People who can't walk far, and their helpers, need a folding power wheelchair that works indoors, on pavements and in the car. The rider drives with one hand, turns in narrow rooms, and raises the seat under power to reach a table or shelf. On a slope the seat must be brought back toward level, so that the rider doesn't slide. A helper folds the chair and lifts it into a car boot, whole or in sections, and can push it by hand when the power is off. It is used daily in rain, on ramps and over kerbs.

Sales are 2,000 a year. Dealers stock lithium chargers for 25.55 V nominal, which must be able to charge it. The maker welds, machines and assembles, and buys from the usual trades: foundries, forges, moulders, sheet-metal, extrusion, spring, foam, textile, coating and electronics firms.

| Need | Target or limit |
|---|---|
| Rider | 115 kg |
| Static load on the seat | 1,470 N |
| Static load on an armrest; on the hand control | 580 N each |
| Static load on the footplate | 1,130 N |
| Kerb to drop from | 50 mm |
| Speed on the level | 6 km/h |
| Rated drive power | 500 W |
| Slope, short ramps | 15° |
| Running time | 3 h |
| Seat deck under the cushion, lowest | 400 mm or less |
| Seat deck, highest | 550 mm or more |
| Time for the full lift | 8 s or less |
| Seat pitch on a 10° slope, middle seat height | within 5° of level |
| Width | 650 mm or less |
| Folded length; height | 1,100 mm; 600 mm or less |
| Turning radius | 900 mm or less |
| Mass | 51.2 kg or less |
| Heaviest section to lift | 25 kg or less |
| Protection | IP54 |

# The design

**What the rider and the ramp ask**

I count on a chair of about 57 kg, so 172 kg rolls. On 15° the slope pulls with 172 × 9.81 × sin 15° = 437 N, and rolling adds about 25 N. On wheels of 127 mm radius that is 29 N·m for each of two driven wheels. The hardest blow comes from the 50 mm kerb: I estimate 3.4 kN on one front wheel, still to be tested.

**Raising the seat without a tower**

A telescopic column under the seat is the obvious lift. Under a 400 mm deck, the ground clearance and a tilting seat frame leave it about 250 mm when closed, so with 150 mm of travel it keeps about 100 mm of guide overlap. A rider on the seat's edge puts in 1,470 N × 0.2 m = 294 N·m, so the guides see a couple of 2.9 kN. The column also stands where the battery wants to be.

I use half a scissor instead. One long arm runs from the seat down to the footplate and front axle, which are rigid with it. The rear frame hinges to this arm 383 mm ahead of the rear axle. The bushes of this main hinge are 210 mm apart, which halves that couple to 1.4 kN; the narrower seat hinge sees 1.9 kN. The floor serves as the scissor's slide: the wheelbase shortens from 624 to 587 mm as the seat rises, and the free front wheels roll.

A parallelogram could keep the seat parallel to the base, but couldn't correct for a slope. So a second actuator pitches the seat about its own hinge, and both run together for a level lift.

**Two actuators of one kind**

Each has a brush motor, a 13:1 worm and a 14 × 4 ball screw. The lift motor's 0.33 N·m × 13 × 0.76 gives 3.26 N·m at the screw, and 3.26 × 2π / 0.004 × 0.9 = 4.6 kN. I estimate the need at 3.4 kN. A trapezoidal screw at about 35% efficiency would give 1.8 kN and fail. The ball screw can run back, so a wrap-spring brake holds it.

The tilt needs 1,128 N × 170 mm / 90 mm = 2.1 kN. A shorter motor of 0.2 N·m gives 2.8 kN. At 4,000 rpm both rods move at about 20 mm/s.

**Turning without castors**

A 237 mm castor with 40 mm of trail sweeps a circle of 317 mm. Two of them take 634 of the 650 mm allowed and leave no room for feet. I fit fixed front wheels with twelve barrel rollers each, which roll sideways while the rear wheels steer.

Each roller turns on a 10 mm axle that stands out of a spoke. With the kerb load 24 mm from the spoke's face, the axle sees 3,400 × 24 / 98 mm³ = 830 MPa, so it is hardened stainless steel that yields above 950 MPa. The spoke's neck sees an estimated 600 MPa, far beyond an aluminium casting, so spokes are forged 42CrMo4, hardened after machining. At 48,000 a year, forging dies suit them. The roller cores are die cast, with TPU moulded over them.

**Drives beside the rear wheels**

Each rear wheel has a 250 W motor, a 23:1 planetary reducer and a spring-applied brake. Without the gear, this stator would need 290 kPa of shear in its air gap for 29 N·m; with it, 14 kPa is enough. Rated torque at the wheel is 0.82 × 23 × 0.9 = 17 N·m, and the peak is 34. The 3 N·m brake holds 69 N·m at the wheel. A lever on each side releases it for pushing, and a switch then stops the drives.

The wheel shaft runs in one double-row 3204 bearing. Three A380 housings are piloted into each other and drawn together by tie screws.

**Castings where bosses crowd, steel where it is welded**

Cheeks, arm beams, footplate, armrests and hubs carry many bosses and ribs, so they are A380 die castings. They have draft, mostly open to one side, and their bearing seats are machined afterwards. The chassis, seat frame and back frame are laser-cut and bent steel with sawn tubes. The pivot holes of the seat frame and the actuators' lugs are reamed after welding, because welding moves them. The back's two pivot bosses are turned to size first and welded in.

The footplate joins the beams by four 10 mm shoulder screws, 52 mm apart on each side. The kerb load asks up to 7 kN of each, or 90 MPa in shear, if both sides share it. A blow on one wheel loads the near side more, which has to be tested. The lift arm's covers, the guards and the seat pan are moulded ASA. The back panel is PA6-GF30, because it carries the rider's lean. Cushions and the calf pad are moulded foam under coated cloth.

**Folding and coming apart**

The back folds forward onto the seat, and the armrests stay level. A sprung 12 mm rod, 45 mm behind the pivot, locks it. With 580 N on each armrest, 220 mm ahead of the pivot, each rod end carries 2.8 kN. The same load on the hand control alone, 400 mm ahead, makes 5.2 kN, of which the near end may take the most; that has to be tested.

The drive unit hangs on two hook pins and two hand knobs. The seat stands on four knobs, and the battery slides out by its handle.

**Battery, cables and stopping**

Seven cells in series give 25.55 V, and six in parallel give 15.6 Ah, or 399 Wh. Actuators, motors, supply and resistor have plugs keyed or sized so that none fits another kind's socket. The trunk cable climbs inside the left arm cover to a plug under the seat. Cables that cross a hinge get 50 mm of slack.

The power switch acts on the enable line of both converters and passes no processor. With the current gone, the brakes close. When the pack is full, a 2.2 Ω resistor on the chassis floor takes braking current: 31.8² / 2.2 = 460 W. It is rated for 300 W on a good heat sink, so a long steep descent on a full pack has to be slow. The rider can't judge that, and a pack that fills up midway leaves no time to slow down: at 6 km/h on 15° the wheels return (437 − 25) × 1.67 = 690 W. So the controller caps the speed on every descent, full pack or not: on 15°, to 300 W / 437 N = 0.69 m/s, or 2.5 km/h. The steel floor can't shed 300 W for long: floor and sides have about 0.2 m² of surface, and at 10 W/m²K they would end up 150 K above the air, and the resistor, 7 mm from the battery box, hotter still. Before release the resistor needs a finned heat sink, or a temperature sensor that lowers the cap.

**Order of building**

Actuators are pinned to their cross bars first. Footplate, beams and seat carrier then make the lift frame, and roller wheels and cheeks follow. The drive unit and the seat are built apart and joined by their knobs. The battery goes in last. For service, the foot mat peels off to show the axle's nuts.

**Check against the brief**

- Rider 115 kg: both actuators exceed the estimated need; to be tested.
- Seat, armrest, hand control and footplate loads, and the kerb drop: to be tested on a built chair.
- Daily use over kerbs: not shown. The life of the spokes and roller axles under repeated drops has to be worked out, notches included.
- Speed: met, 2,900 / 23 = 126 rpm, or 6.0 km/h.
- Drive power: met, 2 × 250 W.
- Slope 15°: the torque is enough, 29 of 34 N·m, but only briefly; grip and tipping are to be worked out from the centre of mass, above all downhill, where only the unloaded rear wheels brake, and then to be tested. About 8° can be climbed without end.
- Running time: to be tested. 3 h allows 133 W on average.
- Charger voltage: met, 25.55 V; each chair comes with a plug for its 12 mm socket, which the dealer fits to the charger's lead, with the inhibit pin bridged to minus.
- Seat deck: met, 378 mm at its highest edge when lowered, 560 mm at its lowest edge when raised.
- Lift time: met, 74 mm at 20 mm/s, just under 4 s.
- Levelling on 10°: met at middle height, but uphill only just. The seat's own 5°, the arm's 4.1° and the slope's 10°, less the tilt's 14.7°, leave it 4.4° nose up. A millimetre at the rod's stop turns the seat by 1/90 rad, or 0.6°, which is the whole margin, so the tilt's lower switch must be set on each chair. At the lowest height the tilt is at its stop, and the seat can't be levelled uphill. That stays open: the tilt's pins must move to give more range, or the buyer be asked whether raising the seat first will do.
- Width: met, 584 mm over the joystick's case and the opposite wheel cap.
- Folded: met, 961 mm long and about 517 mm high.
- Turning radius: met, 784 mm with the seat lowest.
- Mass: missed. I estimate 57 kg; two actuators and 24 steel-spoked rollers weigh on it. To lose 5.8 kg, the welded frames of the chassis, seat and back and the arm's solid cross bars, by volume about 14 kg of steel, have to be worked out in aluminium, which costs more. With sections 1.5 times as thick that saves 14 × (1 − 1.5 × 2.7 / 7.85) = 6.8 kg and leaves 50.2 kg, just 1 kg under the limit on an estimate, so the masses have to be summed piece by piece; whether the lighter frames bear the loads at their softened welds has to be tested.
- Heaviest section: about 20 kg with the battery out; to be weighed.
- IP54: to be tested.

There is no separate emergency button; the power switch serves as the stop. The footplate turns with the arm, so it slopes 15° nose up with the seat lowest and 8° nose down with it highest. The rod's full stroke of 108 mm would raise the deck to 636 mm and slope the footplate 18° nose down, where wet shoes can slide off. So the lift's upper limit switch is set to 77 mm, which still leaves the deck 10 mm above the 550 asked. Whether wet shoes hold at 8° has to be tried.

The model that follows doesn't have the lighter frames yet, nor the resistor's heat sink or sensor, and these hold up its release.

design.py (build123d, millimetres) builds the pieces and their assembly, and ends with product, the parts list, where each made piece names the folder of its shop programs. Part 1 of 5:

FILE: design.py
"""Folding power wheelchair: half-scissor lift, pitching seat, hub drives and roller wheels."""
import math
from functools import cache

from build123d import *

# x points forward, z up. Outlines are corners (x, z) or (x, z, radius) in their link's frame, seen from the right.
# Sizes named _Y, and the heights of "levels" (height, inset), count outward from the middle of the chair.

# ---------------------------------------------------------------- skeleton
REAR_R, FRONT_R = 127, 118.5
FRAME_L = 383                      # rear axle to main hinge
FRONT_AXLE = (229.5, -74.5)        # from the main hinge, footplate level
ARM_SLOPE, SEAT_PITCH, BACK_LEAN, CALF_DROP = 35, 5, 10, 74.5
SEAT_HINGE = (-374, 33)            # on the arm
BACK_HINGE, CALF_HINGE = (-40, 118), (356, 3)   # on the seat
REST_HINGE = (-3, 102)             # on the back
LIFT_FOOT, LIFT_HEAD = (275, -43), (-321, 19)   # actuator pins: on the frame, on the arm
TILT_FOOT, TILT_HEAD = (0, 30), (141, 0)        # on the arm, on the seat
LIFT_RANGE, TILT_RANGE = (-24.4, 13), (-14.7, 31)
FOLD, FLIP = 100, 102
WALL, CAST_WALL, DRAFT = 2.5, 4, 1
TIGHT, BOND, GLUE_GAP = 0.02, 0.04, 0.08      # a bearing seat's interference, a bonded seat's play, a glue line
GROMMET_HOLE, CAP_BEAD = 24, 0.5
LEAD = 0.5                                    # the lead-in chamfer of bores and spigots

# ---------------------------------------------------------------- hub drive, z along the axle
MOUNT_Y, FLANGE_Y, SHIELD_Y, MOTOR_END_Y, GEAR_END_Y = 114.5, 162, 170, 208, 235
FLANGE_R, GUARD_SEAT_R, TIE_R, DRIVE_BOLT = 67, 57.3, 61, 32
TIE_ANGLES, BRAKE_ANGLES, GUARD_ANGLES, GUARD_SCREW_R = (30, 120, 210, 300), (0, 120, 240), (0, 75, -75), 62.5
STATOR_R, PILOT_R, GEAR_R, GEAR_PILOT_R, RING_SEAT_Y = 52, 52.5, 50, 55.5, 210
ROTOR_BEARING_R, WHEEL_BEARING_R, HUB_BEARING_R = 14 - TIGHT / 2, 23.5 - TIGHT / 2, 16 - TIGHT / 2
MOUNT_PILOT, MOUNT_PILOT_H, DRAIN_Y, DOWEL_R, DOWEL_ANGLE, ENTRY_R = 48, 3, 157, 58.5, 165, 43.5
SUN_FLAT, DISC_FLAT, CARRIER_SQUARE, LEVER_SQUARE = 3.3, 5, 14, 7
LEVER_Y, LEVER_T, LEVER_W, LEVER_LEAN, LEVER_SWING, GRIP_END = 134, 3, 12, 106.5, 61, 120
LEVER_KNEE, LEVER_JOGGLE = 61, 15
BRAKE_R, BRAKE_BOLT_R, BRAKE_Y, BRAKE_SQUARE, BRAKE_SWITCH_ANGLE = 38, 32, 138, 15, 60
ROTOR_HUB_Y, WAVE_GAP, HALL_PITCH = 179, 1.5, 60
WHEEL_BEARING_Y, WHEEL_BEARING_W, SEAL_Y, WHEEL_FLANGE_Y, WEB_Y, STUD_R, STUDS = 238, 20.6, 262, 268, 274, 22, 5
RIM_R, TYRE_Y, TYRE_W, TREAD_BLOCKS = 81, 262, 56, 64
GUARD_AIM, GUARD_SPAN = 76, 82     # the rear guard's middle and half its arc
GUARD_RIBS, GUARD_BLISTER = (-66, -33, 0, 33, 66), (-21, 15, 66, 78)
BAND_R, BAND_W, BAND_RISE = 139, 48, 1.3
REAR_BAND_Y, FRONT_BAND_Y = 236, 220
LENS, LENS_MID = (54, 15, 4.2), 26      # half length, half width, height; its middle on the band
LENS_PEGS, PEG_D = [(y, LENS_MID + z) for y in (-21, 21) for z in (-6, 6)], 3

# ---------------------------------------------------------------- chassis, battery, controller
CHASSIS_T, FLOOR_Z, FLOOR_X = 4, -62, (-78, 176)   # steel tray
HOOK, HOOK_D, KNOB_AT = (233, -43), 12, (100, -24)
KNOB_SHOULDER, KNOB_THREAD, KNOB_FLOORS, HOOK_FLARE = (12, 14), 10, (125, 122), 3      # the floors of the right and the left cheek's bore
TUBE = 20
CROSS_TUBES = ((-50, -43), (7, -43), (52, 33))    # level when the footplate is
TIP_AXLE, TIP_R, TIP_W, TIP_Y, TIP_T, TIP_ROOT_Y, TIP_JOGGLE = (-180, 2), 19, 17, 102, 6, 82, (-146, -118)
BOX = (-72, 32, 92)                # battery box: rear, front, half width
BOX_Z, BOX_TOP, BOX_EAR_Y, BOX_RIBS = -33, 126, 100, (-45, -18, 9)
PACK_HALF, PACK_TOP, PACK_X, RUNNER_Y = 77, 99, (-69.5, 20), 50
CELL_D, CELL_L, CELL_PITCH, CELLS = 18, 65, 19, (7, 6)   # 18650 cells
PLUG_Z, PLUG, PLUG_FLANGE = -20, (30, 12), 3       # blade connector
CRADLE_Y, CRADLE_Z, HOLDER_T, HOLDER_STEP = (22, 50), (14, 40), 10, 0.6      # ribs round the cells' two holders, of which the rear one is the larger
DOCK_STOP, BUFFER, BUFFER_AT = (62, 7), (20, 12), (38, 37)                  # the stops: y, height; the foam buffers: side, thickness, y, z
HANDLE_SCREWS = (-9, 87)
CASE_X, CASE_HALF, CASE_H, CASE_SCREW = 120, (53, 71), 39, (46.5, 64.5)   # controller
GASKET_T, GASKET_GAP = 2, 1.4      # foam, squeezed by 30%
DRIVE_BOARD, DRIVE_BOARD_HOLE, DRIVE_BOARD_CORNER, BOARD_T = (128, 92), (59, 20), 14, 1.6
CONNECTORS = {"supply": (25, (0,)), "motor": (20, (0,)), "lift": (16, (0, 180)), "tilt": (16, (0, 120)), "resistor": (16, (0, 90)), "trunk": (12, (0,))}      # thread, keys: no plug fits another kind's socket
LID_PORTS = {"supply": (12, -28, 155), "right motor": (-26, -42, 225), "left motor": (-26, 42, 135), "lift": (33, 4, 30), "tilt": (30, 38, 15), "resistor": (-6, 15, 180), "trunk": (6, 57, 0)}     # x, y, the cable's way
BRIDGE_PITCH, BRIDGE_ROW, BATTERY_PADS, BULLET_HOLES = 13, 32.3, ((-5, 33), (5, 33)), (3, 4.4)       # bullet sockets on the drive board
BRIDGES = {name: [(x + k * BRIDGE_PITCH, side * BRIDGE_ROW) for k in range(count)] for name, x, side, count in (("right motor", -45, 1, 3), ("left motor", 20, 1, 3), ("lift", 1, -1, 2), ("tilt", 32, -1, 2))}
RESISTOR_PADS, RESISTOR, RESISTOR_X, RESISTOR_SCREW_Y = ((-12, 14), (-12, 7.5)), (40, 140, 20), 43, 78      # the brake resistor on the chassis' floor: width, length, height
SIGNAL_PLUGS = {"supply": (0, 41.5), "right motor": (-52, 12), "left motor": (51, 12.5), "lift": (46, -6.6), "tilt": (46, -13.3), "trunk": (59.5, -5)}
BOLT_DROP, BOLT_SCREW_Y = 8, 20      # the battery's latch, on the rear cross tube

# ---------------------------------------------------------------- cheeks and arm
CHEEK = [(72, -54, 6), (272, -86, 150), (429, -18, 34), (401, 46, 34), (314, 8, 12), (298, -13, 20), (270, -23, 40), (72, 8, 6)]
CHEEK_Y, CHEEK_OUT_Y, CAP_FLOOR_Y, KNOB_PAD_Y = 117, 135, 127, MOUNT_Y + 0.05
CHEEK_RIM, CHEEK_LATTICE = 5, (((116, -1), (157, -66), (216, -16), HOOK), ((107, -58), (166, -8), (206, -74), HOOK))        # two zigzag ribs between the knob and the hook
ANCHOR_SCREWS, ANCHOR_TILT, ANCHOR_DROP = ((260, -36), (287, -30), (313, -50)), 20, 22
ANCHOR_DOWELS, ANCHOR_DOWEL = ((257.5, -54), (305, -34.5)), (6, 14)
MAIN_PIN_D, SEAT_PIN_D, EYE_PIN_D, PIN_PLAY = 20, 16, 10, 0.04
HINGE_CAP_R, HOOK_CAP_R = 17, 13
ARM = [(-400, 28, 8), (-378, 2, 14), (-35, -19, 60), (14, -38, 10), (31, -61, 9), (107, -10, 5), (84, 26, 5), (88, 42, 5), (77, 66, 8), (-330, 66, 40), (-386, 49, 12)]
ARM_STEP = [(-110, -20), (-60, -70), (130, -70), (130, 44), (-10, 40, 45)]    # the cover's low part, round the cheek
ARM_PAD = [(22, -36, 6), (35, -53, 6), (100, -9, 5), (76, 25, 9), (48, 26, 9)]
BEAM_Y, BEAM_OUT_Y, HUB_BOSS_Y, SEAT_BOSS_Y, BAR_PAD_Y = 86, 105, 115, 105, 97
COVER_Y, COVER_LOW_Y, COVER_OUT_Y = 97, 110.5, 116
COVER_STUDS, STUD_HOLE, STUD_NECK = ((-288, 24), (-108, 36), (56, 5)), 10, 6
BELLY_AT, BELLY_HALF, BELLY_H = (-200, -5.4, -3.5), 95, 16       # the cover between the beams, flush with their lower edge
BELLY_LINES = ((54, -85, 0), (68, -85, 60))                      # grooves in its face: y, from, to
BELLY_SCREWS = ((-60, 6.5), (55, 6.5))
BEAM_PORTS = ((-265, 36), (-82, 22))               # cable holes
BAR, BAR_OFFSET, BAR_SCREW = (35, 16), (-29.5, -8), (11.5, 2)    # cross bars, from their actuator pin
BAR_SLEEVE = (8, 12)                               # a hollow dowel round each of their screws
LUG_T, LUG_GAP, LUG_R = 6, 17, 11
FOOT_SCREWS = ((14, -47.2), (66, -47.2))           # the deck keeps their nuts from turning
FOOT_SHOULDER, FOOT_PAD_Y = (10, 16), 97           # their shoulders bear the shear, in reamed holes of beam and tongue; the pads under their heads

# ---------------------------------------------------------------- actuators, z from the foot pin
ACT_SHUT, ACT_STROKE, ACT_TUBE_TOP, ACT_NECK = 252, 108, 236, 110
LIFT_STROKE = 77                   # the lift's upper limit switch stops it here, with the footplate about 8 degrees nose down
WORM_AT, MOTOR_R, ARMATURE_R, MOTOR_Y, LIFT_MOTOR_END, TILT_MOTOR_END = (-18, 55), 31, 20.5, 23, 106, 84
ACT_TUBE_D, ROD_D, SCREW_D, SCREW_LEAD, WORM_RATIO = 32, 22, 14, 4, 13
NUT_Z, NUT_L, NUT_SOCKET, EYE_DROP, SCREW_FLAT = 79, 22, 8, 13, 3.3
WIPER_D, WIPER_H = 28, 4

# ---------------------------------------------------------------- footplate and roller wheels
FOOT_TOP, FOOT_BOTTOM, FOOT_HALF, FOOT_X = -37, -59, 182, (0, 86, 376)
AXLE_D, AXLE_CLAMPS_Y, U_BOLT_D = 20, (-160, -55, 55, 160), 6      # U-bolts, so that no hole weakens the axle
MAT_X, MAT_PITCH, MAT_ROWS = (136, 340), (24, 12), 13      # the mat's lozenges: their field, their pitch, the rows on each side
FRONT_GUARD_AT, FRONT_GUARD_SCREWS = (231, -54), ((150, -48), (310, -48))
FRONT_Y, ROLLERS, ROLLER_C, HUB_R, FRONT_CAP_R = 248, 12, 94, 63, 65.5
ROLLER_SPAN, ROLLER_GROOVES, ROLLER_AXLE_D = (5, 58), (18, 30, 42), 10
SPOKE_W, SPOKE_LEG_W, SPOKE_SCREW_R, SPOKE_DOWEL_R, SPOKE_DOWEL_D, FORGE_STOCK = 16, 8, 56, 35, 6, 1

# ---------------------------------------------------------------- seat
SIDE_Y, SIDE_T, RAIL_Z, SEAT_TUBE = 158, 5, 23, 25
SEAT_TUBES_X, PAN_SCREW_Y, SEAT_KNOB_Y = (32, 170, 338), 120, 50
CARRIER_Y, CARRIER_T, CARRIER_X = 83, 4, (16, 198)
HINGE_TUBE_D, HINGE_TUBE_WALL = 22, 2.5
PAN_TOP, PAN_WALL = 54, 3
PAN_ROWS = ((20, -16, 400, 227, 32), (32, -14, 398, 226.5, 32), (43, -7, 391, 224, 30), (50, 3, 381, 220, 27), (PAN_TOP, 14, 368, 212, 22))   # z, rear, front, half width, corner
WING_ROWS = ((20, 50, 356, 234, 8), (35, 66, 340, 233, 8), (45, 84, 312, 227, 8))
CUSHION, CUSHION_CROWN = (13, 384, 207, 62), ((0, 106), (180, 126), (400, 104))     # rear, front, half width, corner; the arc of its top
CLOTH, HEM = 0.8, 25      # the covers' thickness, and how far they are turned under
POSTURE_X, POSTURE_Z, POSTURE_BOARD, POSTURE_HOLE, POSTURE_PLUG_X = 240, 44, (60, 80), (25, 35), 232
POSTURE_LOW, POSTURE_PORTS, SEAT_SOCKET = 22, (-20, 20), (218, 12)
CALF_L, CALF_BAR, CALF_Y, CALF_PAD_X, CALF_SCREWS = 174, 20, 155, 66, (48, 99, 151)
CALF_RANGE, CALF_TUCKED, CALF_SLOT, TUCK_TILT = (-107, 82), -105, 17, 6      # the seat is tilted so far while the calf rest swings under it
CALF_GROOVE = (12, 40)      # between the calves, for the tilt actuator when the chair is folded: its floor's height at the pad's end, its slope
CATCH_R, CATCH_D, CATCH_TRAVEL, CATCH_GRIP_Y = 34, 8, 8, 25      # the catch pins

# ---------------------------------------------------------------- back and armrests
POST_R, LATCH_X, LATCH_D, LATCH_TRAVEL, LATCH_PIN_Y = 34, -45, 12, 12.5, 115
LATCH_SLOT, LATCH_MOUTH, LATCH_FLAT, PADDLE_HALF, PADDLE_SCREW_Y, PADDLE_T = 12.25, 13.5, 4.5, 40, 20, 2
GUIDE_PIN, GUIDE_BUSH, TAB_X, TAB_W = (6, 80), 8, -22, 24                      # the latch rod's guides
BACK_SHOULDER, CALF_SHOULDER, PIVOT_WASHER, PIVOT_FLOAT = 25, 16, 3, 0.6       # the shoulder screws' lengths
BACK_Y, BACK_T, BACK_WEB_X = 155, 3, -80
BACK_TUBES, PANEL_SCREWS_Y, SHELL_SCREWS = ((-24, 62), (-24, 119)), (-70, 0, 70), ((-60, -12), (60, -12), (-60, 95), (60, 95))
SHELL_ROWS = ((-100, -96, 122, 237), (-35, -106, 108, 237), (30, -108, 103, 237), (95, -103, 103, 237),
              (160, -92, 108, 235), (225, -74, 116, 226), (292, -48, 134, 196))     # z, crest's x, crest's y, half width
SHELL_SIDE = [(-130, -97), (-49, -92, 60), (34, -75, 12), (34, 36, 12), (-17, 49, 28), (-37, 88, 40), (-38, 147, 80), (-32, 250, 45), (-48, 287), (-130, 291)]
SHELL_WALL, DIMPLE_PITCH, DIMPLE_R, DIMPLE_DEPTH = 3, (13, 8), 3.4, 1.4
DIMPLE_BAND = ((-72, 138, 178), (-45, 120, 184), (30, 114, 188), (120, 115, 188), (180, 121, 184), (225, 130, 174), (250, 148, 156))
PANEL_X, PANEL_T, PANEL_HALF, PANEL_Z = -14, 3.5, 191, (44, 331)
PANEL_RIB_T, PANEL_RIB_OFFSET, PANEL_RIB_RISE = 2.1, 12, ((50, 10), (105, 22), (135, 22), (315, 3))      # ribs beside the screws, inside the cushion: z, height
BACK_CUSHION, BACK_CUSHION_X = (22, 355, 201, 96), (-12, 56)      # bottom, top, half width, corner
REST = [(-36, -6, 9), (-2, -41, 9), (14, -41, 9), (36, -7, 10), (304, 1, 60), (345, 1, 3), (345, 38, 3), (69, 42, 1.5), (69, 52, 1.5), (1, 52, 9)]
REST_HEAD = [(-30, -6, 4), (2, -34, 3), (52, 50, 2), (4, 50, 6)]
REST_Y, REST_OUT_Y, HEAD_OUT_Y, REST_FLOOR_Y = 240, 277, 281, 268
PIVOT_PLATE_Y, PIVOT_PLATE_T, STOP_R, STOP_ANGLE, STOP_D = 232, 6, 36, 10, 12
REST_COVER_SCREWS, POD_SCREWS = ((82, 10), (290, 19)), [(x, y) for x in (316, 339) for y in (248, 268)]
POD = [(308, 236.5), (352, 226, 8), (478, 232, 6), (478, 286, 6), (352, 293, 8), (308, 281)]    # plan: x, y
POD_TOP, STICK_AT, STICK_Z = 37, (391, 259), 24
POD_BULKHEAD, POD_PORT, POD_REAR_POST, POD_GASKET = (347.2, 350.8), (248, 20.5), (361, 262), (1.5, 1)      # the gasket: free, squeezed
POD_BOARD_X, POD_BOARD, POD_BOARD_Z, POD_POSTS = 442, (58, 44), 26, ((418, 242), (418, 276), (466, 242), (466, 276))
POD_BOARD_HOLE = (POD_POSTS[3][0] - POD_BOARD_X, POD_POSTS[3][1] - STICK_AT[1])
KEYS, KEY_R, LAMPS_X, HORN_AT = [(430, STICK_AT[1] + 11 * (k - 1.5)) for k in range(4)], 3.7, 442, (453.5, 274)
POD_PLUGS = ((432, 259), (422, 254), (456, 244))
POWER_AT, POWER_HOLE, POWER_TRAVEL = (460, 259), 13.5, 2


# ================================================================ frames of the links, with every joint at 0
def at(x, z, angle=0):
    """A frame in the side view, turned nose up by angle."""
    return Pos(x, 0, z) * Rot(0, -angle, 0)


def polar(r, angle, x=0, y=0):
    return x + r * math.cos(math.radians(angle)), y + r * math.sin(math.radians(angle))


def spot(frame, x=0, y=0, z=0):
    return (frame * Pos(x, y, z)).position


def moved(point, source, target):
    """A side-view point of one frame, in another."""
    p = spot(target.inverse() * source, point[0], 0, point[1])
    return (p.X, p.Z, *point[2:])


def outward(side, x=0, z=0, y=0, angle=0):
    """A frame whose z points to the right (side -1) or left (1), y from the middle, with its x at angle."""
    return Plane((x, side * y, z), x_dir=(polar(1, angle)[0], 0, polar(1, angle)[1]), z_dir=(0, side, 0)).location


def facing(point, way):
    return Plane(point, z_dir=way).location


def strut(foot, head):
    """The frame of an actuator between two pins, and its length."""
    way = (head - foot).normalized()
    return Plane(foot, x_dir=Vector(0, 1, 0).cross(way), z_dir=way).location, (head - foot).length


SIDES = (-1, 1)
FRAME_PITCH = math.degrees(math.asin((FRONT_R - FRONT_AXLE[1] - REAR_R) / FRAME_L))
LEVEL = at(0, REAR_R)
FRAME = LEVEL * at(0, 0, FRAME_PITCH)
FOOT = FRAME * at(FRAME_L, 0, -FRAME_PITCH)
BEAM = FOOT * at(0, 0, -ARM_SLOPE)
SEAT = BEAM * at(*SEAT_HINGE, ARM_SLOPE + SEAT_PITCH)
BACK = SEAT * at(*BACK_HINGE, BACK_LEAN)
ARMREST = BACK * at(*REST_HINGE, -BACK_LEAN - SEAT_PITCH)
CALF = SEAT * at(*CALF_HINGE, -CALF_DROP)
LIFT, LIFT_L = strut(spot(FRAME * at(*LIFT_FOOT)), spot(BEAM * at(*LIFT_HEAD)))
TILT, TILT_L = strut(spot(BEAM * at(*TILT_FOOT)), spot(SEAT * at(*TILT_HEAD)))
SIDE, END = Plane.XZ, Plane.YZ       # sketch planes: heights run to the right, and forward
SLOPE = math.tan(math.radians(DRAFT))


# ================================================================ sketches and features
def sketch(points, plane=Plane.XY, height=0):
    """A face through corners (x, y) or (x, y, radius)."""
    spots, bends = [Vector(p[0], p[1]) for p in points], []
    for k, here in enumerate(spots):
        r = points[k][2] if len(points[k]) > 2 else 0
        a, b = (spots[k - 1] - here).normalized(), (spots[(k + 1) % len(spots)] - here).normalized()
        half = math.acos(max(-1, min(1, a.dot(b)))) / 2
        bends.append((here + a * (r / math.tan(half)), here + (a + b).normalized() * (r / math.sin(half) - r), here + b * (r / math.tan(half))) if r else (here, None, here))
    edges = []
    for (start, middle, end), following in zip(bends, bends[1:] + bends[:1]):
        if middle is not None:
            edges.append(Edge.make_three_point_arc(start, middle, end))
        if (following[0] - end).length > 1e-6:
            edges.append(Edge.make_line(end, following[0]))
    return plane.offset(height).location * Face(Wire(edges))


def inset(points, d):
    """The same corners, d further in."""
    spots, out = [Vector(p[0], p[1]) for p in points], []
    hand = math.copysign(1, sum(a.cross(b).Z for a, b in zip(spots, spots[1:] + spots[:1])))
    for k, here in enumerate(spots):
        a, b = (here - spots[k - 1]).normalized(), (spots[(k + 1) % len(spots)] - here).normalized()
        new = here + Vector(0, 0, hand).cross(a + b) * (d / (1 + a.dot(b)))
        r = points[k][2] if len(points[k]) > 2 else 0
        out.append((new.X, new.Y, max(r - d * math.copysign(1, hand * a.cross(b).Z), 0.5) if r else 0))
    return out


def layers(points, levels, plane=Plane.XY):
    """Sketches of one outline at levels (height, inset), for a loft."""
    return [sketch(inset(points, d), plane, h) for h, d in levels]


def tapered(points, root, tip, plane=Plane.XY, start=0, slope=SLOPE):
    """The two sketches of an outline that narrows by the draft from root to tip."""
    return layers(points, ((root, start), (tip, start + abs(tip - root) * slope)), plane)


def oblong(x0, x1, y0, y1, r=0):
    return [(x0, y0, r), (x1, y0, r), (x1, y1, r), (x0, y1, r)]


def both(half):
    """An outline that is symmetric in y, from the corners of one half."""
    return [*half, *((p[0], -p[1], *p[2:]) for p in reversed(half))]


def boss(x, y, r, root, tip, plane=Plane.XY, slope=SLOPE):
    """A round boss or core pin, r at its tip and thicker by the draft at its root."""
    base = Plane(plane.from_local_coords((x, y, root)), x_dir=plane.x_dir, z_dir=plane.z_dir * math.copysign(1, tip - root))
    return Solid.make_cone(r + abs(tip - root) * slope, r, abs(tip - root), base) if slope else Solid.make_cylinder(r, abs(tip - root), base)


def pin(x, y, r, start, end, plane=Plane.XY):
    return boss(x, y, r, start, end, plane, 0)


def pilot(x, y, d, mouth, floor, plane=Plane.XY):
    """A cored hole for a tapping screw, d at its mouth."""
    return boss(x, y, d / 2 - abs(floor - mouth) * 0.009, mouth, floor, plane, 0.009)


def rib(a, b, t, root, tip, plane=Plane.XY):
    """A drafted rib from a to b, t thick at its tip."""
    n = Vector(a[1] - b[1], b[0] - a[0]).normalized() * (t / 2)
    top = [(a[0] - n.X, a[1] - n.Y), (b[0] - n.X, b[1] - n.Y), (b[0] + n.X, b[1] + n.Y), (a[0] + n.X, a[1] + n.Y)]
    return Solid.make_loft([f.outer_wire() for f in layers(top, ((root, -abs(tip - root) * SLOPE * 0.7), (tip, 0)), plane)], True)


def turned(profile):
    """The half section (r, z) of a round piece, for a revolve about z."""
    return sketch(profile, Plane.XZ)


def hole(point, along, d, depth, tap=0, ream=False, flat=False):
    """A machined hole: d is its finished size, or its thread's, which is tap deep. A reamed one has a lead-in."""
    return {"at": tuple(point), "along": tuple(along), "d": d, "depth": depth, "tap": tap, "ream": ream, "flat": flat, "lead": LEAD * ream}


def cast_lead(x, y, d, face, way, plane=Plane.XY):
    """The cone on a core pin that leaves a lead-in at the mouth of a bore d; way points out of the face."""
    return boss(x, y, d / 2 + LEAD - 2, face + way, face - 2 * way, plane, 1)


def turned_seat(r, floor, mouth, other):
    """What the lathe takes away for a bore or spigot of radius r with its lead-in, in the tool's order; its shoulder runs on to the radius other."""
    out, side = math.copysign(1, mouth - floor), math.copysign(1, r - other)
    return [(r + side * (LEAD + 1), mouth + out), (r, mouth - out * LEAD), (r, floor), (other, floor), (other, mouth + out)]


TAP_DRILL = {3: 2.5, 4: 3.3, 5: 4.2, 6: 5, 8: 6.8, 10: 8.5}


def drill(holes):
    """Cuts holes in the piece that is being built. Threads stand at their major diameter."""
    tools = []
    for h in holes:
        r, core, depth = h["d"] / 2, (TAP_DRILL[h["d"]] if h["tap"] else h["d"]) / 2, h["depth"]
        thread = [(r, h["tap"]), (core, h["tap"])] if 0 < h["tap"] < depth else []
        wall = core if thread else r
        mouth = [(r + h["lead"], -1), (r + h["lead"], 0), (r, h["lead"])] if h["lead"] else [(r, -1)]
        profile = [(0, -1), *mouth, *thread, (wall, depth), (0, depth + (0 if h["flat"] else 0.6 * wall))]
        tools.append(facing(h["at"], h["along"]) * Solid.revolve(turned(profile), 360, Axis.Z))
    add(tools, mode=Mode.SUBTRACT)


def mirrored(holes):
    return [{**h, "at": (h["at"][0], -h["at"][1], h["at"][2]), "along": (h["along"][0], -h["along"][1], h["along"][2])} for h in holes]


def finished(blank, holes):
    with BuildPart() as part:
        add(blank)
        drill(holes)
    return part.part


def revolved(profile, holes=()):
    with BuildPart() as part:
        revolve(turned(profile), Axis.Z)
        if holes:
            drill(holes)
    return part.part


def ring(inner, outer, z0, z1):
    return revolved(oblong(inner, outer, z0, z1))


def plate(points, t, holes=(), plane=Plane.XY, height=0):
    """A flat piece with round holes (x, y, d)."""
    with BuildPart() as part:
        extrude(sketch(points, plane, height), t, dir=plane.z_dir)
        if holes:
            add([pin(x, y, d / 2, height - 1, height + t + 1, plane) for x, y, d in holes], mode=Mode.SUBTRACT)
    return part.part


def bar(w, h, length, wall=0, r=0, holes=()):
    """A sawn section that lies along y about the origin: w in x, h in z."""
    with BuildPart() as part:
        extrude(sketch(oblong(-w / 2, w / 2, -h / 2, h / 2, r), SIDE), length / 2, both=True)
        if wall:
            extrude(sketch(oblong(wall - w / 2, w / 2 - wall, wall - h / 2, h / 2 - wall, max(r - wall, 0)), SIDE), length / 2, both=True, mode=Mode.SUBTRACT)
        if holes:
            drill(holes)
    return part.part


def channel(half, t, web, depth, span, plane):
    """A bent U with an inside radius of t: half its width, its web's outer face, its flanges' ends, its span along the plane's normal."""
    way = math.copysign(1, depth - web)
    section = [(-half, depth), (-half, web, 2 * t), (half, web, 2 * t), (half, depth), (half - t, depth), (half - t, web + way * t, t), (t - half, web + way * t, t), (t - half, depth)]
    return Solid.extrude(sketch(section, plane, span[0]), plane.z_dir * (span[1] - span[0]))


def across(points, half):
    """A side outline carried across the chair."""
    return Solid.extrude(sketch(points, SIDE, -half), (0, -2 * half, 0))


def between(rows, z, column):
    """A column of a table at z, in a straight line between its rows."""
    for a, b in zip(rows, rows[1:]):
        if z <= b[0]:
            break
    return a[column] + (b[column] - a[column]) * (z - a[0]) / (b[0] - a[0])


# ================================================================ standard parts
HEADS = {"cap": {3: (5.5, 3), 4: (7, 4), 5: (8.5, 5), 6: (10, 6), 8: (13, 8)}, "button": {3: (5.7, 1.65), 4: (7.6, 2.2), 5: (9.5, 2.75), 6: (10.5, 3.3), 8: (14, 4.4)}}
KEY_SIZE = {3: 2, 4: 2.5, 5: 3, 6: 4, 8: 5}


@cache
def make_screw(kind, d, length):
    """ISO 4762 "cap", ISO 7380 "button", ISO 10642 "sunk", or a pan-head "tapping" screw."""
    r = d / 2
    if kind == "tapping":
        top = 0.83 * d
        profile = [(0, -length), (0.1 * d, -length), (r, 0.8 * d - length), (r, 0), (0.95 * d, 0), (0.95 * d, 0.48 * d), (0.62 * d, top), (0, top)]
    elif kind == "sunk":
        top = 0
        profile = [(0, -length), (r - 0.5, -length), (r, 0.5 - length), (r, -0.62 * d), (1.12 * d, 0), (0, 0)]
    else:
        wide, top = HEADS[kind][d]
        crown = [(wide / 2, top - 0.1 * d), (wide / 2 - 0.1 * d, top)] if kind == "cap" else [(wide / 2, 0.15 * top), (0.42 * wide, 0.6 * top), (0.25 * wide, top)]
        profile = [(0, -length), (r - 0.5, -length), (r, 0.5 - length), (r, 0), (wide / 2, 0), *crown, (0, top)]
    with BuildPart() as screw:
        revolve(turned(profile), Axis.Z)
        with BuildSketch(Plane.XY.offset(top)):
            if kind == "tapping":
                Rectangle(0.9 * d, 0.2 * d)
                Rectangle(0.2 * d, 0.9 * d)
            else:
                RegularPolygon((KEY_SIZE[d] + (kind == "cap") * 0.5) / 2, 6, major_radius=False)
        extrude(amount=-0.35 * d, mode=Mode.SUBTRACT)
    return screw.part


@cache
def make_lock_nut(d, flats, height, total):
    with BuildPart() as nut:
        with BuildSketch():
            RegularPolygon(flats / 2, 6, major_radius=False)
        extrude(amount=height)
        add(boss(0, 0, 0.4 * flats, height, total, slope=0.35))
        add(pin(0, 0, d / 2, -1, total + 1), mode=Mode.SUBTRACT)
    return nut.part


@cache
def make_bearing(bore, outside, width, inner):
    """The inner ring, or the outer ring with its balls and seals."""
    split_r = bore / 2 + 0.16 * (outside - bore)
    return ring(bore / 2, split_r, 0, width) if inner else revolved([(split_r + 0.1, 0.4), (outside / 2 - 2.5, 0.4), (outside / 2 - 2.5, 0), (outside / 2, 0), (outside / 2, width), (outside / 2 - 2.5, width), (outside / 2 - 2.5, width - 0.4), (split_r + 0.1, width - 0.4)])


@cache
def make_bush(bore, outside, length, flange, t):
    """A flanged plain bush; its flange stands on z = 0, and its sleeve hangs below."""
    r = outside / 2 + TIGHT
    return revolved([(bore / 2 + 0.02, t - length), (r - 0.4, t - length), (r, t - length + 0.8), (r, 0), (flange / 2, 0), (flange / 2, t), (bore / 2 + LEAD, t), (bore / 2 + 0.02, t - LEAD)])


def make_dowel(d, length):
    """ISO 2338 m6."""
    return revolved([(0, 0), (0.45 * d, 0), ((d + TIGHT) / 2, 0.1 * d), ((d + TIGHT) / 2, length - 0.1 * d), (0.45 * d, length), (0, length)])


def make_grommet(d, bore, squeeze=0):
    """For a hole d in a wall of 4 mm, which runs from z = 0. One that seals is squeezed in its hole."""
    r, t, lip = d / 2, CAST_WALL, d / 16 + squeeze / 3
    return revolved([(bore / 2 + LEAD, -1.5), (r + 1.5, -1.5), (r + 1.5, 0), (r + squeeze, 0), (r + squeeze, t), (r + lip, t), (r + lip - 1, t + 1.5), (bore / 2, t + 1.5), (bore / 2, LEAD - 1.5)])


@cache
def make_washer_screw(length):
    """A button screw M4 with a captive large washer, which bears on z = 0."""
    with BuildPart() as screw:
        add([Pos(0, 0, 1) * make_screw("button", 4, length), pin(0, 0, 6, 0, 1)])
    return screw.part


@cache
def make_knob_screw(d, length):
    with BuildPart() as knob:
        revolve(turned([(0, -length), (d / 2, -length), (d / 2, 0), (7.5, 0), (7.5, 7), (16, 9), (16, 16, 3), (0, 17)]), Axis.Z)
        add([pin(*polar(19, a), 5.5, 6, 18) for a in range(0, 360, 60)], mode=Mode.SUBTRACT)
    return knob.part


def make_frame_knob():
    """Its shoulder bears the shear; z = 0 under the hand wheel."""
    (d, shoulder), tip = KNOB_SHOULDER, -KNOB_SHOULDER[1] - KNOB_THREAD
    with BuildPart() as knob:
        revolve(turned([(0, tip), (3.4, tip), (4, tip + 0.6), (4, -shoulder), (d / 2 - 1, -shoulder), (d / 2, 1 - shoulder), (d / 2, 0), (9, 0), (9, 4), (16, 6), (16, 13, 3), (0, 14)]), Axis.Z)
        add([pin(*polar(19, a), 5.5, 3, 15) for a in range(0, 360, 60)], mode=Mode.SUBTRACT)
    return knob.part


def make_shoulder_screw(shoulder):
    """ISO 7379, shoulder 10, thread M8 with its undercut; z = 0 under the head."""
    with BuildPart() as screw:
        revolve(turned([(0, -shoulder - 13), (3.4, -shoulder - 13), (4, -shoulder - 12.4), (4, -shoulder - 2.5), (3.1, -shoulder - 1.6), (3.1, -shoulder), (4.98, -shoulder), (4.98, 0), (8, 0), (8, 7, 1), (0, 7)]), Axis.Z)
        with BuildSketch(Plane.XY.offset(7)):
            RegularPolygon(2.5, 6, major_radius=False)
        extrude(amount=-4, mode=Mode.SUBTRACT)
    return screw.part


def make_e_clip(groove, outside, t):
    with BuildPart() as clip:
        add(ring(groove / 2, outside / 2, 0, t))
        extrude(sketch([(0, -0.42 * groove), (outside, -0.6 * groove), (outside, 0.6 * groove), (0, 0.42 * groove)]), t, mode=Mode.SUBTRACT)
    return clip.part


def kind(port):
    return CONNECTORS[port.split()[-1]]


def panel_hole(d):
    """For a socket, whose flat keeps it from turning."""
    with BuildSketch() as cut:
        Circle(d / 2 + 0.15)
        split(bisect_by=Plane.YZ.offset(d / 2 - 0.55), keep=Keep.BOTTOM)
    return cut.sketch.face()


def keys_of(d, keys, play):
    return [Rot(0, 0, 90 + a) * Solid.extrude(sketch(oblong(d / 2 - 3 - play, d / 2 - 1.5, -1 - play, 1 + play), height=-6), (0, 0, 9)) for a in keys]


def make_panel_socket(d, keys):
    """z = 0 on the panel."""
    r = d / 2
    with BuildPart() as socket:
        revolve(turned([(0, -10), (r, -10), (r, 0), (1.25 * r, 0), (1.25 * r, 3), (r - 2 + LEAD, 3), (r - 2, 3 - LEAD), (r - 2, -6), (0, -6)]), Axis.Z)
        add(keys_of(d, keys, 0))
        extrude(sketch(oblong(r - 0.7, d, -r, r), height=-10), 10, mode=Mode.SUBTRACT)
    return socket.part


@cache
def make_socket_nut(d):
    """z = 0 under the panel."""
    with BuildPart() as nut:
        with BuildSketch():
            RegularPolygon(0.625 * d, 6, major_radius=False)
            Circle(d / 2, mode=Mode.SUBTRACT)
        extrude(amount=-3)
    return nut.part


def spout(d):
    """Where the cable leaves a plug: length, height."""
    return 0.6 * d + 9, 0.3 * d + 5.5


def make_angle_plug(d, keys):
    """Its cable leaves along x."""
    r, (length, height) = d / 2, spout(d)
    with BuildPart() as plug:
        revolve(turned([(0, -5.8), (r - 2 - LEAD, -5.8), (r - 2, LEAD - 5.8), (r - 2, 3), (1.2 * r, 3), (1.2 * r, 2 * height - 4.5), (1.2 * r - 1.5, 2 * height - 3), (0, 2 * height - 3)]), Axis.Z)
        add(keys_of(d, keys, 0.1), mode=Mode.SUBTRACT)
        add(boss(0, height, 0.2 * d + 1.6, 0, length, END, 0.07))
    return plug.part


# ================================================================ hub drives
# Castings carry half a millimetre of stock on the faces that are turned; each *_CUTS profile is what the lathe takes away.
MOUNT_FOOT_Y = MOUNT_Y - MOUNT_PILOT_H
MOUNT_CASTING = [(GROMMET_HOLE / 2, MOUNT_Y), (20, MOUNT_Y), (20.2, MOUNT_FOOT_Y), (24.3, MOUNT_FOOT_Y), (24.4, MOUNT_Y - 0.5), (55, MOUNT_Y - 0.5, 2), (56, FLANGE_Y - 0.5, 1), (FLANGE_R - 0.2, FLANGE_Y - 0.5),
                 (FLANGE_R, SHIELD_Y + 0.5), (PILOT_R - 0.5, SHIELD_Y + 0.5), (51, MOUNT_Y + CAST_WALL, 2), (GROMMET_HOLE / 2 + 0.1, MOUNT_Y + CAST_WALL)]
MOUNT_SEATS = {"pilot in the chassis": turned_seat(MOUNT_PILOT / 2 - 0.15, MOUNT_Y, MOUNT_FOOT_Y, 26), "pilot of the motor": turned_seat(PILOT_R, SHIELD_Y - 4, SHIELD_Y, 50)}
MOUNT_CUTS = [*MOUNT_SEATS.values(), oblong(49, 70, SHIELD_Y, SHIELD_Y + 2), oblong(25, 60, MOUNT_Y - 2, MOUNT_Y), oblong(GUARD_SEAT_R, 70, FLANGE_Y - 2, FLANGE_Y)]
DRIVE_BOLTS = [(sx * DRIVE_BOLT, sy * DRIVE_BOLT) for sx in SIDES for sy in SIDES]
SLOT_HALF = 34                      # the lever's slot serves either side
MOUNT_HOLES = [*(hole((x, y, MOUNT_Y), (0, 0, 1), 8, 19, tap=19) for x, y in DRIVE_BOLTS),
               *(hole((*polar(TIE_R, a), SHIELD_Y), (0, 0, -1), 5, 10, tap=10) for a in TIE_ANGLES),
               *(hole((*polar(GUARD_SCREW_R, a), SHIELD_Y), (0, 0, -1), 4, 10, tap=10) for a in GUARD_ANGLES),
               hole((*polar(DOWEL_R, DOWEL_ANGLE), SHIELD_Y), (0, 0, -1), 4, 5.5, ream=True, flat=True)]
MOUNT_DRAIN = [hole((-56, 0, DRAIN_Y), (1, 0, 0), 8, 6)]      # at the lowest point: what rain comes in by the lever's slot runs out


@cache
def cast_drive_mount():
    with BuildPart() as mount:
        revolve(turned(MOUNT_CASTING), Axis.Z)
        for angle in (45, 135, 225, 315):
            loft(tapered([(37.8, -7.4, 7.2), (53, -7.4), (53, 7.4), (37.8, 7.4, 7.2)], MOUNT_Y + 3, MOUNT_Y + 16, Plane.XY.rotated((0, 0, angle)), slope=0.04), ruled=True)
        add([boss(x, y, 2.6, MOUNT_Y + 17, MOUNT_Y - 1) for x, y in DRIVE_BOLTS], mode=Mode.SUBTRACT)
    return mount.part


@cache
def make_drive_mount():
    with BuildPart() as mount:
        add(cast_drive_mount())
        for cut in MOUNT_CUTS:
            revolve(turned(cut), Axis.Z, mode=Mode.SUBTRACT)
        extrude(sketch(oblong(-SLOT_HALF, SLOT_HALF, LEVER_Y - 1.5, LEVER_Y + LEVER_T + 1.5, 3), END, 32), 30, dir=(1, 0, 0), mode=Mode.SUBTRACT)
        drill([*MOUNT_HOLES, *MOUNT_DRAIN])
    return mount.part


MOTOR_CASTING = [(9, SHIELD_Y - 3.5), (PILOT_R + 0.3, SHIELD_Y - 3.5), (PILOT_R + 0.5, SHIELD_Y - 0.5), (56.6, SHIELD_Y - 0.5), (55.9, MOTOR_END_Y + 0.5), (51.5, MOTOR_END_Y + 0.5), (51.1, 184), (49.6, 184), (49.3, SHIELD_Y + 1.5, 2),
                 (18.3, SHIELD_Y + 1.5, 1.5), (18, ROTOR_HUB_Y), (13.5, ROTOR_HUB_Y), (13.3, SHIELD_Y), (9.1, SHIELD_Y)]
BRAKE_FACE_Y, STATOR_Y, WAVE_Y = SHIELD_Y - 3, 183.5, ROTOR_HUB_Y - 8 - WAVE_GAP
MOTOR_SEATS = {"spigot in the mount": turned_seat(PILOT_R - 0.03, SHIELD_Y, BRAKE_FACE_Y, 54.5), "spigot in the gear housing": turned_seat(GEAR_PILOT_R - 0.03, MOTOR_END_Y - 4, MOTOR_END_Y, 57),
               "stator seat": turned_seat(STATOR_R, STATOR_Y, MOTOR_END_Y, 48.5), "bearing seat": turned_seat(ROTOR_BEARING_R + TIGHT, WAVE_Y, ROTOR_HUB_Y, 8.6)}
MOTOR_CUTS = [*MOTOR_SEATS.values(), oblong(53.5, 65, BRAKE_FACE_Y, SHIELD_Y), oblong(0, 60, BRAKE_FACE_Y - 2, BRAKE_FACE_Y), oblong(48, 60, MOTOR_END_Y, MOTOR_END_Y + 2)]
MOTOR_HOLES = [*(hole((*polar(BRAKE_BOLT_R, a), BRAKE_FACE_Y), (0, 0, 1), 4, 6, tap=6) for a in BRAKE_ANGLES), hole((-ENTRY_R, 0, BRAKE_FACE_Y), (0, 0, 1), 10, 6),
               hole((*polar(DOWEL_R, DOWEL_ANGLE), SHIELD_Y), (0, 0, 1), 4.1, 6, flat=True)]


@cache
def cast_motor_housing():
    """A lug takes the mount's dowel, which brings the cable's entry to the bottom."""
    with BuildPart() as housing:
        revolve(turned(MOTOR_CASTING), Axis.Z)
        add(boss(*polar(DOWEL_R, DOWEL_ANGLE), 4.2, SHIELD_Y - 0.5, SHIELD_Y + 9))
    return housing.part


@cache
def make_motor_housing():
    with BuildPart() as housing:
        add(cast_motor_housing())
        for cut in MOTOR_CUTS:
            revolve(turned(cut), Axis.Z, mode=Mode.SUBTRACT)
        drill(MOTOR_HOLES)
    return housing.part


SEAL_END_Y, TIE_SEAT_Y = WHEEL_FLANGE_Y - 0.6, MOTOR_END_Y + 5
GEAR_CASTING = [(55, MOTOR_END_Y - 3), (FLANGE_R, MOTOR_END_Y - 3), (FLANGE_R - 0.2, TIE_SEAT_Y + 0.5), (54.5, TIE_SEAT_Y + 0.5, 1.5), (54, GEAR_END_Y + 4.5, 3), (28.8, GEAR_END_Y + 4.5, 3), (28.2, SEAL_END_Y), (23.1, SEAL_END_Y),
                (22.7, WHEEL_BEARING_Y + 0.5), (20.1, WHEEL_BEARING_Y + 0.5), (20, GEAR_END_Y - 0.5), (49.2, GEAR_END_Y - 0.5), (49.6, RING_SEAT_Y - 0.5), (54.9, RING_SEAT_Y - 0.5)]
BEARING_END_Y, CLIP_GROOVE_R, CLIP_GROOVE_W = WHEEL_BEARING_Y + WHEEL_BEARING_W, 24.75, 1.85      # DIN 472 for a bore of 47
GEAR_SEATS = {"seat of the bearing and the seal": turned_seat(WHEEL_BEARING_R, WHEEL_BEARING_Y, SEAL_END_Y, 19.5), "pilot of the motor": turned_seat(GEAR_PILOT_R, RING_SEAT_Y, MOTOR_END_Y - 3, 48.5),
              "reducer seat": turned_seat(GEAR_R, GEAR_END_Y, RING_SEAT_Y, 19.5)}
GEAR_CUTS = [*GEAR_SEATS.values(), oblong(20, CLIP_GROOVE_R, BEARING_END_Y, BEARING_END_Y + CLIP_GROOVE_W), oblong(56.4, 70, TIE_SEAT_Y, TIE_SEAT_Y + 2)]
GEAR_HOLES = [hole((*polar(TIE_R, a), MOTOR_END_Y - 3), (0, 0, 1), 5.5, 10) for a in TIE_ANGLES]


@cache
def make_gear_housing():
    with BuildPart() as housing:
        revolve(turned(GEAR_CASTING), Axis.Z)
        for cut in GEAR_CUTS:
            revolve(turned(cut), Axis.Z, mode=Mode.SUBTRACT)
        drill(GEAR_HOLES)
    return housing.part


def make_stator():
    """Twelve wound teeth in a laminated ring, which is bonded in: a press fit would let go in the warm housing."""
    with BuildPart() as stator:
        add(ring(45, STATOR_R - BOND, STATOR_Y, 200))
        with PolarLocations(0, 12):
            add(Solid.make_box(15, 7, 16.5, Plane((31.3, -3.5, STATOR_Y))))
            add(Solid.extrude(sketch(oblong(-8, 8, 178.5, 205, 5), END, 33.5), (10.5, 0, 0)))
        add(pin(0, 0, 31.5, 170, 210), mode=Mode.SUBTRACT)
    return stator.part


def make_hall_board():
    """The motor's arc of three Hall sensors, one at every second slot, bonded to the windings."""
    with BuildPart() as board:
        revolve(turned(oblong(33, 44, 205, 206.2)), Axis.Z, 2.5 * HALL_PITCH)
        with PolarLocations(0, 3, HALL_PITCH / 4, 3 * HALL_PITCH):
            add(Solid.make_box(1.5, 4, 4, Plane((31.8, -2, 201.5))))
    return board.part

def make_rotor():
    """Ten magnets on a dished steel core, whose hub spaces the two bearings."""
    with BuildPart() as rotor:
        revolve(turned([(5.985, ROTOR_HUB_Y + LEAD), (6 + LEAD, ROTOR_HUB_Y), (8.4, ROTOR_HUB_Y), (8.4, 189), (24, 189), (24, STATOR_Y), (31, STATOR_Y), (31, 200), (24, 200), (24, 194), (8.4, 194), (8.4, 204), (5.985, 204)]), Axis.Z)
        with PolarLocations(0, 10):
            add(Solid.make_box(4, 1.5, 20, Plane((28, -0.75, 182))), mode=Mode.SUBTRACT)
    return rotor.part


def make_wave_washer():
    """The rotor's rear bearing slides in its seat, and this spring preloads the pair with some 60 N over the whole scatter of their stack."""
    t, rise, steps = 0.3, (WAVE_GAP + 0.1) / 2, 36
    waves = [Rot(0, 0, k * 360 / steps) * Pos(0, 0, WAVE_GAP / 2 + rise * math.cos(k * 6 * math.pi / steps)) * turned(oblong(10.5, 13.5, -t / 2, t / 2)).outer_wire() for k in range(steps + 1)]
    with BuildPart() as washer:
        add([Solid.make_loft(half, True) for half in (waves[:steps // 2 + 1], waves[steps // 2:])])
    return washer.part


ROTOR_SHAFT = [(0, 159), (5.5, 159), (6, 159.5), (6, 212.5), (5.5, 213), (4 - BOND / 2, 213), (4 - BOND / 2, 224.5), (3.5, 225), (0, 225)]
ROTOR_KNURL = (181, 202)
ROTOR_FLATS = ((DISC_FLAT, 158, 167), (SUN_FLAT, 213.5, 226))      # from the axis, from, to


def make_rotor_shaft():
    """Knurled under the rotor; the brake's hub and the sun are bonded on its flats."""
    with BuildPart() as shaft:
        revolve(turned(ROTOR_SHAFT), Axis.Z)
        for flat, z0, z1 in ROTOR_FLATS:
            extrude(sketch(oblong(flat - BOND / 2, 8, -8, 8), height=z0), z1 - z0, dir=(0, 0, 1), mode=Mode.SUBTRACT)
    return shaft.part


def make_reducer_ring():
    """Ring gear of the 23:1 planetary reducer. The tie screws clamp its flange, and its back plate slides over the rotor's front bearing, which the wave washer keeps on the shoulder."""
    r, flange, seat = GEAR_R - 0.03, GEAR_PILOT_R - 0.2, ROTOR_BEARING_R + TIGHT
    return revolved([(seat, 204 + LEAD), (seat + LEAD, 204), (19, 204), (19, MOTOR_END_Y), (flange, MOTOR_END_Y), (flange, RING_SEAT_Y), (r, RING_SEAT_Y), (r, GEAR_END_Y - 0.3), (44, GEAR_END_Y - 0.3), (44, 213.5), (11, 213.5), (11, 212), (seat, 212)])


def make_reducer_sun():
    with BuildPart() as sun:
        add(ring(4, 7, 214, 224))
        extrude(sketch(oblong(SUN_FLAT, 5, -3, 3), height=214), 10)
    return sun.part


def make_reducer_carrier():
    """Carrier with three stepped planets, and a hub with a square for the wheel shaft."""
    half = CARRIER_SQUARE / 2
    with BuildPart() as carrier:
        add(pin(0, 0, 36, 226, 234.5))
        loft(layers(oblong(-half, half, -half, half), ((226, 0), (234.5 - LEAD, 0), (234.5, -LEAD))), ruled=True, mode=Mode.SUBTRACT)
        add([pin(*polar(25.5, a), 18, 215, 224) for a in (0, 120, 240)])
        add([pin(*polar(25.5, a), 5, 224, 226) for a in (0, 120, 240)])
    return carrier.part


DISC_Y = (161.3, 164.7)


def make_brake_magnet():
    """Coil, springs, armature and friction plate in one shut case, 76 x 29, which seals on the motor housing."""
    z0, z1 = DISC_Y[0] - 0.3, DISC_Y[1] + 0.3
    with BuildPart() as magnet:
        revolve(turned([(9.5, BRAKE_Y + 4), (BRAKE_R, BRAKE_Y + 4), (BRAKE_R, BRAKE_FACE_Y), (9.5, BRAKE_FACE_Y), (9.5, z1), (27, z1), (27, z0), (9.5, z0)]), Axis.Z)
        add(ring(14.05, 26, BRAKE_Y, BRAKE_Y + 4))
        add([pin(*polar(BRAKE_BOLT_R, a), 2.2, BRAKE_Y, SHIELD_Y) for a in BRAKE_ANGLES], mode=Mode.SUBTRACT)
    return magnet.part


def make_brake_switch():
    """The brake's sealed switch: its plunger rides on the release cam, and it opens as soon as the lever leaves the driving position."""
    with BuildPart() as switch:
        extrude(sketch(oblong(24, 36, -9, 9, 1), height=BRAKE_Y - 0.5), 4.5)
        add(pin(0, 0, 26, BRAKE_Y - 1, BRAKE_FACE_Y), mode=Mode.SUBTRACT)
    return switch.part


def make_brake_hub():
    half = BRAKE_SQUARE / 2
    with BuildPart() as hub:
        loft(layers(oblong(-half, half, -half, half, 4), ((159, LEAD), (159 + LEAD, 0), (BRAKE_FACE_Y - 0.3, 0))), ruled=True)
        add(pin(0, 0, 6 + BOND / 2, 158, BRAKE_FACE_Y), mode=Mode.SUBTRACT)
        extrude(sketch(oblong(DISC_FLAT, 6.5, -3.6, 3.6), height=159), BRAKE_FACE_Y - 0.3 - 159)
    return hub.part


def make_brake_disc():
    """It floats on the hub's square, so that both of its linings rub."""
    half = BRAKE_SQUARE / 2 + 0.04
    with BuildPart() as disc:
        add(pin(0, 0, 26, *DISC_Y))
        extrude(sketch(oblong(-half, half, -half, half, 4), height=DISC_Y[0]), DISC_Y[1] - DISC_Y[0], mode=Mode.SUBTRACT)
    return disc.part


def make_brake_cam():
    """The brake's release cam, with a square and a thread for the lever."""
    half = LEVER_SQUARE / 2 - 0.1
    with BuildPart() as cam:
        add(pin(0, 0, 14, LEVER_Y + LEVER_T, BRAKE_Y + 3.9))
        extrude(sketch(oblong(-half, half, -half, half), height=LEVER_Y + 0.3), LEVER_T)
        add(pin(0, 0, 2, LEVER_Y, BRAKE_Y + 4), mode=Mode.SUBTRACT)
    return cam.part


def make_brake_lever():
    """Outside the mount it is joggled out toward the mudguard."""
    half, t, shift = LEVER_SQUARE / 2, LEVER_T, LEVER_T * math.tan(math.radians(22.5))
    (x0, z0), (x1, z1) = (LEVER_KNEE, LEVER_Y), (LEVER_KNEE + LEVER_JOGGLE, LEVER_Y + LEVER_JOGGLE)
    with BuildPart() as lever:
        extrude(sketch(oblong(-9, 114, -LEVER_W / 2, LEVER_W / 2, 3), height=LEVER_Y), LEVER_JOGGLE + t)
        add(across([(-10, z0), (x0, z0, 2 * t), (x1, z1, t), (115, z1), (115, z1 + t), (x1 - shift, z1 + t, 2 * t), (x0 - shift, z0 + t, t), (-10, z0 + t)], LEVER_W), mode=Mode.INTERSECT)
        extrude(sketch(oblong(-half, half, -half, half), height=LEVER_Y), LEVER_T, mode=Mode.SUBTRACT)
    return lever.part


def make_lever_grip():
    """It is stretched over the lever's end."""
    with BuildPart() as grip:
        loft([sketch(oblong(-w, w, -t, t, r), END, x) for x, w, t, r in ((92, 7.4, 3, 1), (116, 10, 4, 2.5), (GRIP_END, 7.5, 2.5, 1.5))], ruled=True)
        loft(tapered(oblong(-LEVER_W / 2, LEVER_W / 2, -LEVER_T / 2, LEVER_T / 2), 91, 114.5, END, 0.1, 0.0055), mode=Mode.SUBTRACT)
    return grip.part


WHEEL_SHAFT = [(0, 226), (6.5, 226), (9, 227.5), (9, 235), (9.5, 235), (10, 235.5), (10, 236.7), (9.5, 236.7), (9.5, WHEEL_BEARING_Y), (10, WHEEL_BEARING_Y), (10, BEARING_END_Y), (11.8, BEARING_END_Y), (12.5, BEARING_END_Y + 2), (12.5, WHEEL_FLANGE_Y),
               (29, WHEEL_FLANGE_Y), (29, WEB_Y), (9.98, WEB_Y), (9.98, 277.5), (9.5, 278), (0, 278)]
STUD_SPOTS = [polar(STUD_R, k * 360 / STUDS) for k in range(STUDS)]
WHEEL_SHAFT_HOLES = [hole((x, y, WEB_Y), (0, 0, -1), 6, 8.5, tap=8.5) for x, y in STUD_SPOTS]
SHAFT_FLAT = (CARRIER_SQUARE - BOND) / 2


def make_wheel_shaft():
    with BuildPart() as shaft:
        revolve(turned(WHEEL_SHAFT), Axis.Z)
        with PolarLocations(0, 4):
            add(Solid.make_box(5, 20, 10, Plane((SHAFT_FLAT, -10, 225))), mode=Mode.SUBTRACT)
        drill(WHEEL_SHAFT_HOLES)
    return shaft.part


RIM_Y, RIM_LIP_R = TYRE_Y - TYRE_W / 2, 78
RIM_CASTING = [(9.4, WEB_Y - 0.5), (31, WEB_Y - 0.5), (33, WEB_Y + 0.5), (76, WEB_Y + 0.5, 2), (77, RIM_Y), (RIM_R + 6, RIM_Y), (RIM_R + 5.9, RIM_Y + 3), (RIM_R, RIM_Y + 3), (RIM_R - 0.8, 281), (RIM_LIP_R + 0.1, 281), (RIM_LIP_R, 286), (75.2, 286), (75.1, WEB_Y + 4, 1), (9.5, WEB_Y + 4)]
RIM_GROOVE = (RIM_LIP_R - 0.7, 281.7, 284.7)       # for the bead of the cap: r, from, to
RIM_CUTS = [[(0, WEB_Y - 2), (34, WEB_Y - 2), (34, WEB_Y), (10 + LEAD, WEB_Y), (10, WEB_Y + LEAD), (10, WEB_Y + 5), (0, WEB_Y + 5)], oblong(RIM_GROOVE[0], 80, *RIM_GROOVE[1:])]
RIM_HOLES = [hole((x, y, WEB_Y + 4), (0, 0, -1), 6.6, 5) for x, y in STUD_SPOTS]


@cache
def cast_rim():
    with BuildPart() as rim:
        revolve(turned(RIM_CASTING), Axis.Z)
        add([rib(polar(35, a), polar(78, a), 3, WEB_Y + 3, WEB_Y + 5.5) for a in range(0, 360, 36)])
    return rim.part


@cache
def make_rim():
    with BuildPart() as rim:
        add(cast_rim())
        for cut in RIM_CUTS:
            revolve(turned(cut), Axis.Z, mode=Mode.SUBTRACT)
        drill(RIM_HOLES)
    return rim.part


@cache
def make_tyre():
    """Solid 10 inch tyre with two zigzag grooves round it and chevron sipes in its shoulders; it is bonded on the rim."""
    y0, y1, pitch = RIM_Y, RIM_Y + TYRE_W, 360 / TREAD_BLOCKS
    with BuildPart() as tyre:
        revolve(turned([(RIM_R + 6.2, y0), (REAR_R, y0, 19), (REAR_R, y1, 19), (RIM_R + 2, y1), (RIM_R - 0.9 + GLUE_GAP, 286), (RIM_R + GLUE_GAP, y0 + 3.1), (RIM_R + 6.2, y0 + 3.1)]), Axis.Z)
        for way in SIDES:
            zigzag = [Rot(0, 0, (k + 0.5) * pitch / 2) * Pos(0, 0, TYRE_Y + way * 5.5 + 1.5 * (-1) ** k) * turned(oblong(REAR_R - 2.5, REAR_R + 1, -1.2, 1.2)).outer_wire() for k in range(2 * TREAD_BLOCKS + 1)]
            for half in (zigzag[:TREAD_BLOCKS + 1], zigzag[TREAD_BLOCKS:]):
                add(Solid.make_loft(half, True), mode=Mode.SUBTRACT)
            for y, slant, section in ((13.5, -0.7, ((1, 4), (-2.5, 4), (-3.8, -3.2), (1, -3.2))), (20, 0.45, ((1, 2.5), (-5, 2.5), (-17, -10), (1, -10)))):
                leg = Plane((0, 0, TYRE_Y + way * y), x_dir=(1, 0, 0), z_dir=(0, 1, slant * way))
                sipe = Solid.extrude(sketch([(REAR_R + r, way * v) for r, v in section], leg, -1), leg.z_dir * 2)
                add([Rot(0, 0, (k + 0.5 + 0.25 * way) * pitch) * sipe for k in range(TREAD_BLOCKS)], mode=Mode.SUBTRACT)
    return tyre.part


def make_shaft_seal():
    z, r = SEAL_Y, WHEEL_BEARING_R + 0.1
    return revolved([(12.5, z + 1), (13.5, z + 1), (14.5, z + 3.6), (r - 2, z + 3.6), (r - 2, z), (r - LEAD, z), (r, z + 1), (r, z + 5), (13, z + 5)])


def make_circlip(inner, outer, z, t):
    with BuildPart() as clip:
        add(ring(inner, outer, z, z + t))
        extrude(sketch([(0, 0), (30, -6), (30, 6)], height=z - 1), t + 2, mode=Mode.SUBTRACT)
    return clip.part


def bead(r, groove):
    """The section of the bead in a cap's skirt, which snaps over a lip of radius r into its groove."""
    _, z0, z1 = groove
    return turned([(r + 0.6, z0 - 0.2), (r + 0.1, z0 + 0.1), (r - CAP_BEAD, z0 + 1.4), (r - CAP_BEAD, z1 - 0.55), (r + 0.6, z1 + 0.55)])


def plain_rear_cap():
    return revolved([(0, 291), (36, 291), (38, 290.4), (80, 288.6, 1.5), (80.1, 281.2), (RIM_LIP_R + 0.3, 281.2), (RIM_LIP_R + 0.15, 286), (75, 286), (36, 288.4), (0, 288.5)])


def make_rear_cap():
    with BuildPart() as cap:
        add(plain_rear_cap())
        revolve(bead(RIM_LIP_R, RIM_GROOVE), Axis.Z)
    return cap.part


def band(y):
    """The outer face of a mudguard's band, as (r, z) from its inner edge at y."""
    return [(BAND_R, y, 5), (BAND_R + BAND_RISE, y + BAND_W)]


def skin(face, t=WALL):
    """The section of a wall t thick under an open profile (r, z) that runs outward."""
    under = inset([*face, (face[0][0], face[-1][1])], t)[1:-2]
    return [*face, (face[-1][0] - t, face[-1][1]), *reversed(under), (face[0][0] + 0.1, face[0][1] + t)]


REAR_GUARD = [(58, FLANGE_Y - WALL), (82, FLANGE_Y - WALL, 9), (86, 178, 3), (108, 180, 6), (111, 199, 3), (134, 220, 4), *band(REAR_BAND_Y)]


def peg_holes(place):
    """Through a guard's band, for the lens that lies at that place."""
    return [hole(spot(place, BAND_R - 0.5, y, z), spot(place, -1) - spot(place), PEG_D + 0.3, 6) for y, z in LENS_PEGS]


REAR_GUARD_HOLES = peg_holes(Pos(0, 0, REAR_BAND_Y))
